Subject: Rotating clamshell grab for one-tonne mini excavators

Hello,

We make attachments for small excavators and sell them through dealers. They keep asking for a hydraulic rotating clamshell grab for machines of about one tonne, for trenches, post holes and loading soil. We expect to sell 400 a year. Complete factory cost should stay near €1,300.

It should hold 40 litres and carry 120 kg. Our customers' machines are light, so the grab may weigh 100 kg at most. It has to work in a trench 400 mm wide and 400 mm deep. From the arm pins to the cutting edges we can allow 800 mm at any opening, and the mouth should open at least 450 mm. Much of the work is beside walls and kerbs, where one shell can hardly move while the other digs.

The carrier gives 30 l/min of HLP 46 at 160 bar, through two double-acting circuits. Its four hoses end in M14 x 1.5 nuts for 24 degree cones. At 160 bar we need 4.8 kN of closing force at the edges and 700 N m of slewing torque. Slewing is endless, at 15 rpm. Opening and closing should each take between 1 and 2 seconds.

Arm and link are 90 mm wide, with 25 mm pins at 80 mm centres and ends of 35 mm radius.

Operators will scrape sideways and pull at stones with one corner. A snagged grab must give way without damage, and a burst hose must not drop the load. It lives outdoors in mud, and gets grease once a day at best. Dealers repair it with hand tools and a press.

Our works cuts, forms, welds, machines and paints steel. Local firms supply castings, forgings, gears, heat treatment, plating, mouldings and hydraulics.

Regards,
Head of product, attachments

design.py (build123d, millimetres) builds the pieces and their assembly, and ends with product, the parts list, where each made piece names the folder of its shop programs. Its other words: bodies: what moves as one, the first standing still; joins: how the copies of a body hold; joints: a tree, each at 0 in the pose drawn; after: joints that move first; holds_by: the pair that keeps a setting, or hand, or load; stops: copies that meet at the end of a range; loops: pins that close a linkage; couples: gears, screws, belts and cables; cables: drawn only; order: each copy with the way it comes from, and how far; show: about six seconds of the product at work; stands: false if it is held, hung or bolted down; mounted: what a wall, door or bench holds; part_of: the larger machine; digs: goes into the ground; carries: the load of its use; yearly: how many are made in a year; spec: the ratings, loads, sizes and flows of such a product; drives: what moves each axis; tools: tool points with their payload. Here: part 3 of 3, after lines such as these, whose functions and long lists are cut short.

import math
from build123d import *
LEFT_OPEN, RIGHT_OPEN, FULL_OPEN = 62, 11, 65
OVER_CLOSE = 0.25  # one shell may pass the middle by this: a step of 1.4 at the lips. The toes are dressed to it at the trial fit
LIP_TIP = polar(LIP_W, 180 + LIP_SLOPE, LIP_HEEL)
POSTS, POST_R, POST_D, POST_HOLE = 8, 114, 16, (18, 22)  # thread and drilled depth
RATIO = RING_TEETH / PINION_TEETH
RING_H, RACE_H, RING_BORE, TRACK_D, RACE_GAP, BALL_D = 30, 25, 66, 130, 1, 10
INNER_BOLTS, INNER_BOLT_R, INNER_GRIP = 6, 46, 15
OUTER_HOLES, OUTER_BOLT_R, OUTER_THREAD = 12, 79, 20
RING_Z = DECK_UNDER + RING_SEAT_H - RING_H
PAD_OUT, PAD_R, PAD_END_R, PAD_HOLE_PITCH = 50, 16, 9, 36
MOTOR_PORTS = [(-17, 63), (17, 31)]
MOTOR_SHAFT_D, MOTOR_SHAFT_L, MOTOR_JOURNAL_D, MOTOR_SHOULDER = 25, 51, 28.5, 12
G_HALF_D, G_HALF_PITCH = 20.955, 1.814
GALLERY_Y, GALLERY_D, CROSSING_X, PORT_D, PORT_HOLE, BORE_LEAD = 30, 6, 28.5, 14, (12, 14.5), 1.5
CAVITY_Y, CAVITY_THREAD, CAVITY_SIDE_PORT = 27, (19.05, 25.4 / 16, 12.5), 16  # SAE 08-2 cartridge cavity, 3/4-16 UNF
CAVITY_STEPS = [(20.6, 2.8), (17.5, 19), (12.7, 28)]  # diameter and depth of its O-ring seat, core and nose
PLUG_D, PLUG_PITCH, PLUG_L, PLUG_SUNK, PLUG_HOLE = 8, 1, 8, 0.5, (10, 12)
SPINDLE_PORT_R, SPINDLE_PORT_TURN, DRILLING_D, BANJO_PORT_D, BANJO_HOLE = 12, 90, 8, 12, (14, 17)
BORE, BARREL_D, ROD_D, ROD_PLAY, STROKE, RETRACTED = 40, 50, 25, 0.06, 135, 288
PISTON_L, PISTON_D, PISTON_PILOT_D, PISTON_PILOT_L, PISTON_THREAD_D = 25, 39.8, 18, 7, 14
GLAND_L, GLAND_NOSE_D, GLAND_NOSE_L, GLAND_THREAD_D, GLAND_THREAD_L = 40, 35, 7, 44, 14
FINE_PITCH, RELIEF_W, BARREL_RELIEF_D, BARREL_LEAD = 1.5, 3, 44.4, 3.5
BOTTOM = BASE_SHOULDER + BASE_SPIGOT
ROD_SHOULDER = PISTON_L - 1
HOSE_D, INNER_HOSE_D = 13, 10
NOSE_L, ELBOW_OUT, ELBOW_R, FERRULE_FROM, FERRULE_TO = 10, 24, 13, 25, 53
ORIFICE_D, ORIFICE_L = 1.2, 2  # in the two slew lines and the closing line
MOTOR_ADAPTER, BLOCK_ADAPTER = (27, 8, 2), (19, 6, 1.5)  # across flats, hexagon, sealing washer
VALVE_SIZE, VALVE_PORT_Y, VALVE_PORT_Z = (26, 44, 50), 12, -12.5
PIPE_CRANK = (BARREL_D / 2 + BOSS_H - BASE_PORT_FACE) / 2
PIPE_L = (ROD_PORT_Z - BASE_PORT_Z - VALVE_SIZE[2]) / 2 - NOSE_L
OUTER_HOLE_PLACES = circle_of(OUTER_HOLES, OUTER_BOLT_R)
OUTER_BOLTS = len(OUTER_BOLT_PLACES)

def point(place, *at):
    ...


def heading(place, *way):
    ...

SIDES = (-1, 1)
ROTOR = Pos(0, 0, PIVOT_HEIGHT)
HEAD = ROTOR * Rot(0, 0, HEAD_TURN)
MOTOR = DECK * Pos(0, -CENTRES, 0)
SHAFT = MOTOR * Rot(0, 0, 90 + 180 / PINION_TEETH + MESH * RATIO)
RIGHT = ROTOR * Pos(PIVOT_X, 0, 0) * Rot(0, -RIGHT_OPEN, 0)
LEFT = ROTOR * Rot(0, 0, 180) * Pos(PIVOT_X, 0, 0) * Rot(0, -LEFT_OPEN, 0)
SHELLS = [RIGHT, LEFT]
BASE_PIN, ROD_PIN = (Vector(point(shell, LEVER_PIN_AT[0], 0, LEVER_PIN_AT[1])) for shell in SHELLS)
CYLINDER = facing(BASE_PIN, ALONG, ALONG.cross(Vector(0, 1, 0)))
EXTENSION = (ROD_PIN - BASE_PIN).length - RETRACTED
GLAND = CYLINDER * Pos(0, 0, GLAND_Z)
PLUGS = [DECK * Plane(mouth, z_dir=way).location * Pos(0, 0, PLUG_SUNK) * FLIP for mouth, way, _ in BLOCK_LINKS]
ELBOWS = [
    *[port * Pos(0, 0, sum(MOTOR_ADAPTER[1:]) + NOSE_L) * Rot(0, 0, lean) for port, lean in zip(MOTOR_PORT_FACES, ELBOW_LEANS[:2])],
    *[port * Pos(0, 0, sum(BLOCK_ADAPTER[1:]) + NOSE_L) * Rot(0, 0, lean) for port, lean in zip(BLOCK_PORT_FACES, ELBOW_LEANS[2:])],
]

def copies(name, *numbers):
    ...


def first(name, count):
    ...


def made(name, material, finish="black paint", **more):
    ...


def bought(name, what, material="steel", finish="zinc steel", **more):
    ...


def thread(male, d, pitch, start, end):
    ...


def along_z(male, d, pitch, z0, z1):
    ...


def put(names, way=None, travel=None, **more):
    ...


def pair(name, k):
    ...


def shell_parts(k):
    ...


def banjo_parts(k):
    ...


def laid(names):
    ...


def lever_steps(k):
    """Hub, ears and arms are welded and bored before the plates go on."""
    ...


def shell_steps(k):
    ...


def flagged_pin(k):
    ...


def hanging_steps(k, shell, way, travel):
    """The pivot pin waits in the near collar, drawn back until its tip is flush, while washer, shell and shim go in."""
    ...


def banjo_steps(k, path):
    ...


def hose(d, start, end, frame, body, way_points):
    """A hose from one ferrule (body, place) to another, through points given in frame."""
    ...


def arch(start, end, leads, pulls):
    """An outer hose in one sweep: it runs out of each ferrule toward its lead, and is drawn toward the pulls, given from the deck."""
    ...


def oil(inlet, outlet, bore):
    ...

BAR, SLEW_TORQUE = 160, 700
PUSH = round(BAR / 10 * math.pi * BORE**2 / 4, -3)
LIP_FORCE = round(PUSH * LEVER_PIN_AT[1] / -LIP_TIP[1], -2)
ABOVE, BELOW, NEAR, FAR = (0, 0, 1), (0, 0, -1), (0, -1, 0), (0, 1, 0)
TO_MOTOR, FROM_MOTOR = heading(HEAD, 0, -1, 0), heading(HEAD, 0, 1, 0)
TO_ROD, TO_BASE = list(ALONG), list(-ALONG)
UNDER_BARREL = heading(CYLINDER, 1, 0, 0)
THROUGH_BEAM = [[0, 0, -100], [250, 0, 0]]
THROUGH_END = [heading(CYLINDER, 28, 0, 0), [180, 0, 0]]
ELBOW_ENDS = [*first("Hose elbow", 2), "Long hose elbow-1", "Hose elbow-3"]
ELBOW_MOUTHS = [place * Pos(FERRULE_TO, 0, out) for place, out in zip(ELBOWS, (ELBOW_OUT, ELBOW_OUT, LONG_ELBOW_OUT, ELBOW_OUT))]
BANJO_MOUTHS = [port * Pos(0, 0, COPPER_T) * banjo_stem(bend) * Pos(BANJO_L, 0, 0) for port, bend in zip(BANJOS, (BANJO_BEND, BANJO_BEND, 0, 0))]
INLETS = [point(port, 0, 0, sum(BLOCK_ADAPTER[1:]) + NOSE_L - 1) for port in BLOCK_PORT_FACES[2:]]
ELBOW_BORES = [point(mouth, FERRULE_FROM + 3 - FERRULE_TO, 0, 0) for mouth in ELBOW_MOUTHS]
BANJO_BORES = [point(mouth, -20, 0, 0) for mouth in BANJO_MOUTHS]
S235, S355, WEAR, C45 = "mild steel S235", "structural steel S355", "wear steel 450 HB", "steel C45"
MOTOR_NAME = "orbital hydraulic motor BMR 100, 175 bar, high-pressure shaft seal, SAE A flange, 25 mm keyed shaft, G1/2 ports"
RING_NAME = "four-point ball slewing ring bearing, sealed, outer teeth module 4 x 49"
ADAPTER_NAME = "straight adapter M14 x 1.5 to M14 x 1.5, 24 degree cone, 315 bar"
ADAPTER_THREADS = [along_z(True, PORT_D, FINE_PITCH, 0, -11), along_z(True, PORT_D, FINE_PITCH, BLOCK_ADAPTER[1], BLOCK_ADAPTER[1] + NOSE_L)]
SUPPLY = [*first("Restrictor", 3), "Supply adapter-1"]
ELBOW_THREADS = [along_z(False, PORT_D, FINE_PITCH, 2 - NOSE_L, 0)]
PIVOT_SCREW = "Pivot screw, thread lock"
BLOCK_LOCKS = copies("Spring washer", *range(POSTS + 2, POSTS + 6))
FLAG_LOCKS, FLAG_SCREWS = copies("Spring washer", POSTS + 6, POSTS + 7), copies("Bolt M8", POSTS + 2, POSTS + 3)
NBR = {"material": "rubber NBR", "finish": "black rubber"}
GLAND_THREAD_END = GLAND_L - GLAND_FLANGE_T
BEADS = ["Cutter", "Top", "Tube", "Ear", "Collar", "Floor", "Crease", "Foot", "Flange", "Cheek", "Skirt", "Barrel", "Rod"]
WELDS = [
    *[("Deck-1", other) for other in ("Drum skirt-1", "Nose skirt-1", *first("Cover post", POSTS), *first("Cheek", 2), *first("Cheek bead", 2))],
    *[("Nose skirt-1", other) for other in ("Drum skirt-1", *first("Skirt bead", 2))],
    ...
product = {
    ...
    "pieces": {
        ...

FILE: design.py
        **made("Gland", "ductile iron", "blackened steel", threads=[along_z(True, GLAND_THREAD_D, FINE_PITCH, GLAND_THREAD_END - GLAND_THREAD_L, GLAND_THREAD_END - RELIEF_W)]),
        **made("Piston", "ductile iron", "steel", threads=[along_z(False, PISTON_THREAD_D, FINE_PITCH, 0, PISTON_L - PISTON_PILOT_L - 1)]),
        **made("Rod", C45, "chrome", threads=[along_z(True, PISTON_THREAD_D, FINE_PITCH, 0, ROD_SHOULDER - PISTON_PILOT_L - RELIEF_W)]),
        **made("Notched side", S355), **made("Shell web", S355), **made("Neck end", S355), **made("Far collar", S355),
        **made("Pivot cap", S355, "zinc steel"),
        **{f"{name} bead": {"bought": "MAG welding wire, as laid in a bead", "material": "steel", "finish": "black paint"} for name in BEADS},
        **bought("Motor", MOTOR_NAME, "cast iron", "black paint", grams=6100, threads=[thread(False, G_HALF_D, G_HALF_PITCH, (x, -PAD_OUT, z), (x, 15 - PAD_OUT, z)) for x, z in MOTOR_PORTS]),
        **bought("Motor shaft", MOTOR_NAME, finish="steel", grams=800, threads=[along_z(False, 8, 1.25, -MOTOR_SHAFT_L, 18 - MOTOR_SHAFT_L)]),
        **bought("Inner race", RING_NAME, finish="steel", grams=1800),
        **bought("Geared race", RING_NAME, finish="steel", grams=2900, threads=[thread(False, 10, 1.5, (x, y, 0), (x, y, OUTER_THREAD)) for x, y in OUTER_HOLE_PLACES]),
        **bought("Key", "parallel key DIN 6885 A 8 x 7 x 32", finish="steel"),
        **bought("Pivot bush", "plain bush ISO 4379 30 x 34 x 30", "phosphor bronze", "bronze"),
        **bought("Eye bush", "plain bush ISO 4379 22 x 25 x 15", "phosphor bronze", "bronze"),
        **bought("Guide bush", "plain bush ISO 4379 25 x 30 x 20", "phosphor bronze", "bronze"),
        **bought("Shim", "shim washer DIN 988 30 x 42 x 1", finish="steel"),
        **bought("Pivot washer", "polyurethane bucket-pin washer 30 x 50 x 2.5, 85 Shore A", "TPU", "black rubber"),
        **bought("Thrust washer", "shim washer DIN 988 35 x 45 x 1", finish="steel"),
        **bought("Circlip", "circlip DIN 471 35 x 1.5", "spring steel", "blackened steel", flexible=True),
        **bought("Spring washer", "spring washer DIN 127 B 8"), **bought("Motor spring washer", "spring washer DIN 127 B 12"),
        **bought("Grease nipple", "grease nipple DIN 71412 A M6", threads=[along_z(True, 6, 1, 0, -5)]),
        # The O-rings are of 90 Shore A. The other seals have lips or energising rings
        **bought("Union seal", "double-acting polyurethane rotary seal 40 x 47.5 x 3.2, 300 bar", "TPU", "black rubber"),
        **bought("Relief valve seal", "ORING 16.4x2.2", **NBR), **bought("Gland seal", "ORING 35x3", **NBR), **bought("Piston O-ring", "ORING 15.5x1.5", **NBR),
        **bought("Rod seal", "rod seal, U-cup 25 x 30 x 5, 400 bar", **NBR), **bought("Wiper", "rod wiper 25 x 33", **NBR),
        **bought("Piston seal", "double-acting piston seal 40 x 32.5 x 3.2, 400 bar", **NBR),
        **bought("Guide ring", "split piston guide ring 36 x 40 x 7.8", "acetal (POM)", "black plastic", flexible=True),
        **bought("Motor port seal", "bonded sealing washer G1/2"), **bought("Block port seal", "bonded sealing washer 14"),
        **bought("Copper washer", "sealing washer DIN 7603 12 x 18", "copper", "copper"),
        **bought("Motor adapter", "straight adapter G1/2 to M14 x 1.5, 24 degree cone, 315 bar", threads=[along_z(True, G_HALF_D, G_HALF_PITCH, 0, -14), along_z(True, PORT_D, FINE_PITCH, MOTOR_ADAPTER[1], MOTOR_ADAPTER[1] + NOSE_L)]),
        **bought("Block adapter", ADAPTER_NAME, threads=ADAPTER_THREADS),
        # These four screw into the union block
        **bought("Supply adapter", ADAPTER_NAME, threads=ADAPTER_THREADS, hosted=True),
        **bought("Restrictor", f"{ADAPTER_NAME}, with a fixed orifice of {ORIFICE_D} mm", threads=ADAPTER_THREADS, hosted=True),
        **bought("Hose elbow", "hose end DKOL 90 degrees, M14 x 1.5 swivel nut, crimped ferrule DN6", threads=ELBOW_THREADS),
        **bought("Long hose elbow", "hose end DKOL 90 degrees, long drop, M14 x 1.5 swivel nut, crimped ferrule DN6", threads=ELBOW_THREADS),
        **bought("Banjo", "banjo hose end DIN 7642 for M12, 45 degrees, crimped ferrule DN5"),
        **bought("Straight banjo", "banjo hose end DIN 7642 for M12, crimped ferrule DN5"),

        **bought("Banjo pipe", "banjo pipe DIN 7642 for M12, tube 8 x 1.5 with cutting ring and nut M14 x 1.5", threads=[thread(False, PORT_D, FINE_PITCH, (PIPE_L, 0, PIPE_CRANK), (PIPE_L + NOSE_L - 2, 0, PIPE_CRANK))]),
        **bought("Holding valve", "pipe-mounted load-holding valve, pilot ratio 4.5 to 1, relief at 200 bar, 20 l/min", threads=[
            *[along_z(True, PORT_D, FINE_PITCH, way * VALVE_SIZE[2] / 2, way * (VALVE_SIZE[2] / 2 + NOSE_L)) for way in SIDES],
            *[thread(False, BANJO_PORT_D, FINE_PITCH, *[(VALVE_SIZE[0] / 2 - depth, way * VALVE_PORT_Y, VALVE_PORT_Z) for depth in (0, BANJO_HOLE[0])]) for way in SIDES],
        ]),
        **bought("Relief valve", "bidirectional relief cartridge, cavity SAE 08-2, set to 170 bar, 30 l/min", threads=[along_z(True, *CAVITY_THREAD[:2], -CAVITY_STEPS[0][1], -10)]),
        **bought("Plug", "taper plug DIN 906 M8 x 1", threads=[along_z(True, PLUG_D, PLUG_PITCH, 0, -PLUG_L)]),
        **bought("Banjo bolt", "hollow bolt DIN 7643 M12 x 1.5", threads=[along_z(True, BANJO_PORT_D, FINE_PITCH, -12, -26)]),
        # All M10 and M12 screws are of grade 10.9.
        **bought("Bolt M10", "ISO4017 M10x25"), **bought("Bolt M8", "ISO4017 M8x20"),
        **bought("Motor bolt", "ISO4017 M12x30"), **bought(PIVOT_SCREW, "ISO4017 M12x30"), **bought("Piston screw", "ISO4026 M5x10"),
        **bought("Race screw", "ISO4762 M10x25"), **bought("Cap screw M8", "ISO4762 M8x16"),
        **bought("Flag screw", "ISO7380 M6x12"), **bought("Lid screw", "ISO7380 M5x10"),
        **bought("Washer M8", "ISO7089 M8"), **bought("Washer M10", "ISO7089 M10"), **bought("Washer M12", "ISO7089 M12"),
        **bought("Arm pin washer", "ISO7089 M16"), **bought("Locknut", "ISO7040 M16"),
    },
    "bodies": {
        "head": ["Deck-1"],
        "pinion": ["Motor shaft-1", "Key-1", "Pinion-1", "End washer-1", f"Spring washer-{POSTS + 1}", f"Bolt M8-{POSTS + 1}"],
        "beam": [
            "Geared race-1", "Neck flange-1", "Flange bead-1", "Beam floor-1", "Union spindle-1", "Circlip-1", "Thrust washer-1",
            *[copy for name in ("Neck side", "Neck end", "Gusset", "Beam face", "Pivot collar", "Far collar", "Crease bead", "Foot bead") for copy in first(name, 2)],
            *[copy for name in ("Pivot pin", "Pivot flag", "Flag spacer", "Pivot cap", PIVOT_SCREW) for copy in first(name, 2)],
            *[copy for name in ("Collar bead", "Floor bead") for copy in first(name, 4)],
            *FLAG_LOCKS, *FLAG_SCREWS, *banjo_parts(1), *banjo_parts(2), *first("Washer M10", OUTER_BOLTS), *first("Bolt M10", OUTER_BOLTS),
        ],
        "right shell": shell_parts(1),
        "left shell": shell_parts(2),
        "barrel": [
            "Cylinder base-1", "Barrel-1", "Barrel bead-1", "Port boss-1", "Gland-1", "Guide bush-1", "Gland seal-1", "Rod seal-1", "Wiper-1", "Grease nipple-5",
            *pair("Eye bush", 1), "Holding valve-1", *[copy for k in (3, 4, 5, 6) for copy in banjo_parts(k)],
        ],
        "rod": ["Rod-1", "Rod eye-1", "Rod bead-1", "Piston-1", "Piston screw-1", "Guide ring-1", "Piston seal-1", "Piston O-ring-1", "Grease nipple-6", *pair("Eye bush", 2)],
    },
    # Screws without a spring washer or locknut, and the gland, are set with threadlocker
    "joins": [
        *[[a, b, "weld"] for a, b in WELDS],
        *[[bush, f"Hub-{k}", "press"] for k in (1, 2) for bush in pair("Pivot bush", k)],
        *[[bush, eye, "press"] for k, eye in ((1, "Cylinder base-1"), (2, "Rod eye-1")) for bush in pair("Eye bush", k)],
        ["Guide bush-1", "Gland-1", "press"],
    ],
    # The floating cylinder sets the sum of the two shell angles, from 0 (the lips meet, 3 short of full stroke) to 78 degrees; drag in the pivots keeps each shell's share.
    # 15 N m on a pivot screw squeezes its washer by a fifth, with 6 kN: 24 N m of drag there and 11 at the shim, greased, against 26 N m of a shell's weight at most.
    # Soil overcomes the drag, so the shells follow the heap, each between its toe and its heel; the toes centre them as they shut.
    # No shell waits for the other, and they can't both reach one end of their ranges
    "joints": [
        {"name": "slew", "type": "hinge", "on": "head", "moves": "beam", "at": point(ROTOR, 0, 0, RING_Z + RING_H / 2), "axis": ABOVE},
        {"name": "motor", "type": "hinge", "on": "head", "moves": "pinion", "at": point(MOTOR, 0, 0, 0), "axis": ABOVE},
        {"name": "left shell", "type": "hinge", "on": "beam", "moves": "left shell", "at": point(LEFT, 0, 0, 0), "axis": FAR, "range": [-OVER_CLOSE - LEFT_OPEN, FULL_OPEN - LEFT_OPEN], "holds_by": ["Pivot washer-2", "Far collar-2"]},
        {"name": "right shell", "type": "hinge", "on": "beam", "moves": "right shell", "at": point(RIGHT, 0, 0, 0), "axis": NEAR, "range": [-OVER_CLOSE - RIGHT_OPEN, FULL_OPEN - RIGHT_OPEN], "after": {"left shell": RIGHT_OPEN - LEFT_OPEN}, "holds_by": ["Pivot washer-1", "Far collar-1"]},
        {"name": "base pin", "type": "hinge", "on": "right shell", "moves": "barrel", "at": list(BASE_PIN), "axis": FAR},
        {"name": "cylinder", "type": "slide", "on": "barrel", "moves": "rod", "at": point(GLAND, 0, 0, 0), "axis": TO_ROD, "range": [-EXTENSION, STROKE - EXTENSION]},
    ],
    "loops": [{"between": ["rod", "left shell"], "at": list(ROD_PIN), "axis": FAR}],
    "couples": [{"follows": "motor", "drive": "slew", "ratio": -RATIO, "between": ["Pinion-1", "Geared race-1"]}],
    "stops": [
        {"joint": "left shell", "at": FULL_OPEN - LEFT_OPEN, "between": ["Pivot arm-3", "Beam floor-1"]},
        {"joint": "right shell", "at": FULL_OPEN - RIGHT_OPEN, "between": ["Pivot arm-1", "Beam floor-1"]},
        {"joint": "left shell", "at": -OVER_CLOSE - LEFT_OPEN, "between": ["Pivot arm-3", "Beam floor-1"]},
        {"joint": "right shell", "at": -OVER_CLOSE - RIGHT_OPEN, "between": ["Pivot arm-1", "Beam floor-1"]},
    ],
    # Slew: 100 cm3 a turn stalls with 215 N m at 160 bar, through 3.5 to 1; the two orifices pass 5.8 l/min, which is 15 rpm.
    # Cylinder at 160 bar: 20 kN closing (1700 N m on each shell, 5.3 kN at the lips before friction), 12.2 kN opening; its orifice gives 1.2 s and 1.6 s.
    "drives": [
        {"joint": "slew", "by": ["Motor-1", "Motor shaft-1"], "rated": SLEW_TORQUE, "peak": SLEW_TORQUE, "speed": 90},
        {"joint": "cylinder", "by": ["Barrel-1", "Rod-1"], "rated": PUSH, "peak": PUSH, "speed": 110},
    ],
    "tools": [{"on": f"Lip-{k}", "at": point(shell, LIP_TIP[0], 0, LIP_TIP[1]), "payload_kg": 60} for k, shell in enumerate(SHELLS, 1)],
    # Supply: the excavator's gear pump, HLP 46, 160 bar, 30 l/min, on the four adapters at the block's far end. There are no electrics.
    # Slew A and B: through the block's two galleries and the two outer hoses (DN6 compact, 225 bar) to the motor.
    # They are 240 and 250 long, bend no tighter than R50, and pass under an arm of R35 that leans 90 degrees their way.
    # The relief valve joins A and B at 170 bar, so the beam gives way to a twist of some 950 N m.
    # Close and open: ring channels, spindle drillings, two hoses (DN5 thermoplastic, 210 bar), the holding valve, and its pipes to base and rod end.
    # These hoses are 170 long
    # Stop: the excavator's valves spring to centre and hold the slew. The holding valve keeps the shells shut, even if a hose or seal fails.
    "cables": [
        arch(ELBOW_MOUTHS[0], ELBOW_MOUTHS[3], (68, 69), [(128, -158, 60)]),
        arch(ELBOW_MOUTHS[1], ELBOW_MOUTHS[2], (85, 72), [(170, -130, 30)]),
        *[
            hose(INNER_HOSE_D, ("beam", BANJO_MOUTHS[k]), ("barrel", BANJO_MOUTHS[k + 2]), ROTOR, "beam", [(-48, way * 32.5, 97), (-45, way * 33, 63), (-21, way * 33, 38), (14, way * 32, 30.5)])
            for k, way in enumerate((1, -1))
        ],
    ],
    # Each weldment is bored and painted before a bought part goes on, and banjos and elbows come crimped to their hoses
    "order": [
        put("Deck-1"),
        put(first("Cover post", POSTS), BELOW, 20),
        put("Drum skirt-1", BELOW, 50),
        put("Nose skirt-1", BELOW, 50),
        put(first("Cheek", 2), ABOVE, 20),
        laid([*first("Cheek bead", 2), *first("Skirt bead", 2)]),
        {"group": "union", "steps": [
            put("Union block-1"),
            *[put(f"Plug-{k}", heading(place, 0, 0, 1), 12) for k, place in enumerate(PLUGS, 1)],
            put(first("Union seal", 3), ABOVE, 70),  # folded into their grooves
            put("Union spindle-1", BELOW, 95),
            put("Thrust washer-1", ABOVE, 10),
            put("Circlip-1", ABOVE, 10),
            put("Union lid-1", ABOVE, 10),
            put(first("Lid screw", 2), ABOVE, 15),
        ]},
        put("@union", ABOVE, 200),
        put(BLOCK_LOCKS, ABOVE, 10),
        put(first("Cap screw M8", 4), ABOVE, 20),
        put(["Inner race-1", "Geared race-1"], BELOW, 50),  # centred by the union block's pilot
        put(first("Race screw", INNER_BOLTS), BELOW, 45),
        put(copies("Grease nipple", 1, 2), ABOVE, 10),
        put(first("Block port seal", 2), heading(HEAD, 1, 0, 0), 45),
        put(first("Block adapter", 2), heading(HEAD, 1, 0, 0), 45),
        {"group": "relief valve", "steps": [put("Relief valve-1"), put("Relief valve seal-1", heading(HEAD, 1, 0, 0), 30)]},
        put("@relief valve", heading(HEAD, -1, 0, 0), 55),
        put(copies("Block port seal", 3, 4, 5, 6), heading(HEAD, -1, 0, 0), 45),
        put(SUPPLY, heading(HEAD, -1, 0, 0), 45),
        put(first("Arm pin", 2), FROM_MOTOR, 145),
        put(first("Arm pin washer", 2), TO_MOTOR, 30),
        put(first("Locknut", 2), TO_MOTOR, 30),
        {"group": "motor", "steps": [
            put(["Motor-1", "Motor shaft-1"]),
            put("Key-1", heading(SHAFT, 1, 0, 0), 10),
            put("Pinion-1", BELOW, 45),
            put("End washer-1", BELOW, 10),
            put(f"Spring washer-{POSTS + 1}", BELOW, 10),
            put(f"Bolt M8-{POSTS + 1}", BELOW, 25),
        ]},
        put("@motor", ABOVE, 70),
        *[put(f"{name}-{k}", path=[[0, 0, lift], heading(HEAD, way * 20, 0, 0)]) for k, way in ((1, 1), (2, -1)) for name, lift in (("Washer M12", 5), ("Motor spring washer", 5), ("Motor bolt", 32))],
        put(first("Motor port seal", 2), TO_MOTOR, 10),
        put(first("Motor adapter", 2), TO_MOTOR, 20),
        put("Gear cover-1", heading(HEAD, 1, 0, 0), 140), put("Gear cover-2", heading(HEAD, -1, 0, 0), 140),
        put(first("Washer M8", POSTS), BELOW, 10),
        put(first("Spring washer", POSTS), BELOW, 10),
        put(first("Bolt M8", POSTS), BELOW, 25),
        {"group": "neck", "steps": [
            put("Neck flange-1"),
            put(first("Neck end", 2), BELOW, 20),
            put("Neck side-1", NEAR, 20), put("Neck side-2", FAR, 20),
            laid("Flange bead-1"),
            put(first("Gusset", 2), BELOW, 20),
            laid(first("Foot bead", 2)),
        ]},
        {"group": "beam", "steps": [
            put("Beam floor-1"),
            put("Beam face-1", NEAR, 20), put("Beam face-2", FAR, 20),
            laid(first("Floor bead", 4)),
            put(first("Pivot collar", 2), NEAR, 15), put(first("Far collar", 2), FAR, 15),
            put("@neck", ABOVE, 20),
            laid([*first("Collar bead", 4), *first("Crease bead", 2)]),
        ]},
        put("@beam", BELOW, 40),
        put(first("Washer M10", OUTER_BOLTS), BELOW, 230),  # two come up through the floor's windows
        put(first("Bolt M10", OUTER_BOLTS), BELOW, 230),
        *banjo_steps(1, THROUGH_BEAM), *banjo_steps(2, THROUGH_BEAM),
        {"group": "barrel", "steps": [
            put("Barrel-1"),
            put("Port boss-1", UNDER_BARREL, 10),
            put("Cylinder base-1", TO_BASE, 10),
            laid("Barrel bead-1"),
            put("Eye bush-1", FAR, 20), put("Eye bush-2", NEAR, 20),
            put("Grease nipple-5", TO_BASE, 10),
        ]},
        {"group": "gland", "steps": [put("Gland-1"), put("Gland seal-1", TO_BASE, 20), put("Rod seal-1", TO_BASE, 30), put("Wiper-1", TO_ROD, 10), put("Guide bush-1", TO_BASE, 25)]},
        {"group": "piston", "steps": [put("Piston-1"), put("Piston seal-1", TO_ROD, 15)]},
        {"group": "rod", "steps": [
            put("Rod-1"),
            put("Rod eye-1", TO_ROD, 10),
            laid("Rod bead-1"),
            put("Eye bush-3", FAR, 20), put("Eye bush-4", NEAR, 20),
            put("Grease nipple-6", TO_ROD, 10),
            put("@gland", TO_BASE, 190),
            put("Piston O-ring-1", TO_BASE, 25),
            put("@piston", TO_BASE, 30),
            put("Piston screw-1", heading(CYLINDER, 0, 1, 0), 15),
            put("Guide ring-1", TO_BASE, 15),
        ]},
        {"group": "valve", "steps": [put("Holding valve-1"), put("Banjo pipe-1", TO_BASE, 12), put("Banjo pipe-2", TO_ROD, 12)]},
        {"group": "cylinder", "steps": [
            put("@barrel"),
            put("@rod", TO_ROD, 190),
            put(copies("Copper washer", 9, 11), UNDER_BARREL, 10),
            put("@valve", UNDER_BARREL, 30),
            put(copies("Copper washer", 10, 12), UNDER_BARREL, 10),
            put(copies("Banjo bolt", 5, 6), UNDER_BARREL, 30),
        ]},
        *[{"group": f"lever {k}", "steps": lever_steps(k)} for k in (1, 2)],
        {"group": "right shell", "steps": shell_steps(1)},
        *[flagged_pin(k) for k in (1, 2)],
        {"group": "left shell", "steps": [*shell_steps(2), put("@cylinder", TO_BASE, 70), put("@lever pin 2", FAR, 70), put("Flag screw-2", FAR, 15)]},
        *hanging_steps(2, "@left shell", (-1, 0, 0), 450),
        *banjo_steps(3, THROUGH_END), *banjo_steps(4, THROUGH_END),
        *hanging_steps(1, "@right shell", (1, 0, 0), 250),
        put(first("Flag spacer", 2), ABOVE, 30),
        put(FLAG_LOCKS, FAR, 10),
        put(FLAG_SCREWS, FAR, 25),
        put("@lever pin 1", FAR, 70),
        put("Flag screw-1", FAR, 15),
        *[put(ELBOW_ENDS[k], heading(ELBOWS[k], 0, 0, 1), 15) for k in (0, 1, 3, 2)],
    ],
    "show": [
        {"move": {"left shell": 39 - LEFT_OPEN, "right shell": 39 - RIGHT_OPEN}, "seconds": 1},
        {"move": {"left shell": -LEFT_OPEN, "right shell": -RIGHT_OPEN}, "seconds": 1.2},
        {"move": {"slew": 180}, "seconds": 2},
        {"move": {"left shell": 39 - LEFT_OPEN, "right shell": 39 - RIGHT_OPEN}, "seconds": 1.6},
        {"move": {"slew": 360}, "seconds": 2},
    ],
    "carries": [{"on": first("Shell back", 2), "newtons": 1200}],
    "spec": {
        "grams": 82000,
        "mates": [[copy, "M14x1.5"] for copy in SUPPLY],
        "loads": [
            *[{"in": copy, "bar": BAR} for copy in ("Barrel-1", "Union block-1")],
            {"joint": "slew", "newton_metres": SLEW_TORQUE},
            *[{"on": f"Lip-{k}", "newtons": LIP_FORCE, "way": heading(shell, 1, 0, 0), "at": point(shell, LIP_TIP[0], 0, LIP_TIP[1])} for k, shell in enumerate(SHELLS, 1)],
        ],
        "flows": [
            *[oil(inlet, outlet, ORIFICE_D) for inlet, outlet in zip(INLETS, [*ELBOW_BORES[2:], BANJO_BORES[0]])],
            oil(INLETS[3], BANJO_BORES[1], 4),
            oil(BANJO_BORES[2], point(CYLINDER, 0, 0, BOTTOM + EXTENSION / 2), 4),
            oil(BANJO_BORES[3], point(GLAND, 0, (BORE + ROD_D) / 4, -5), 4),
        ],
    },
}
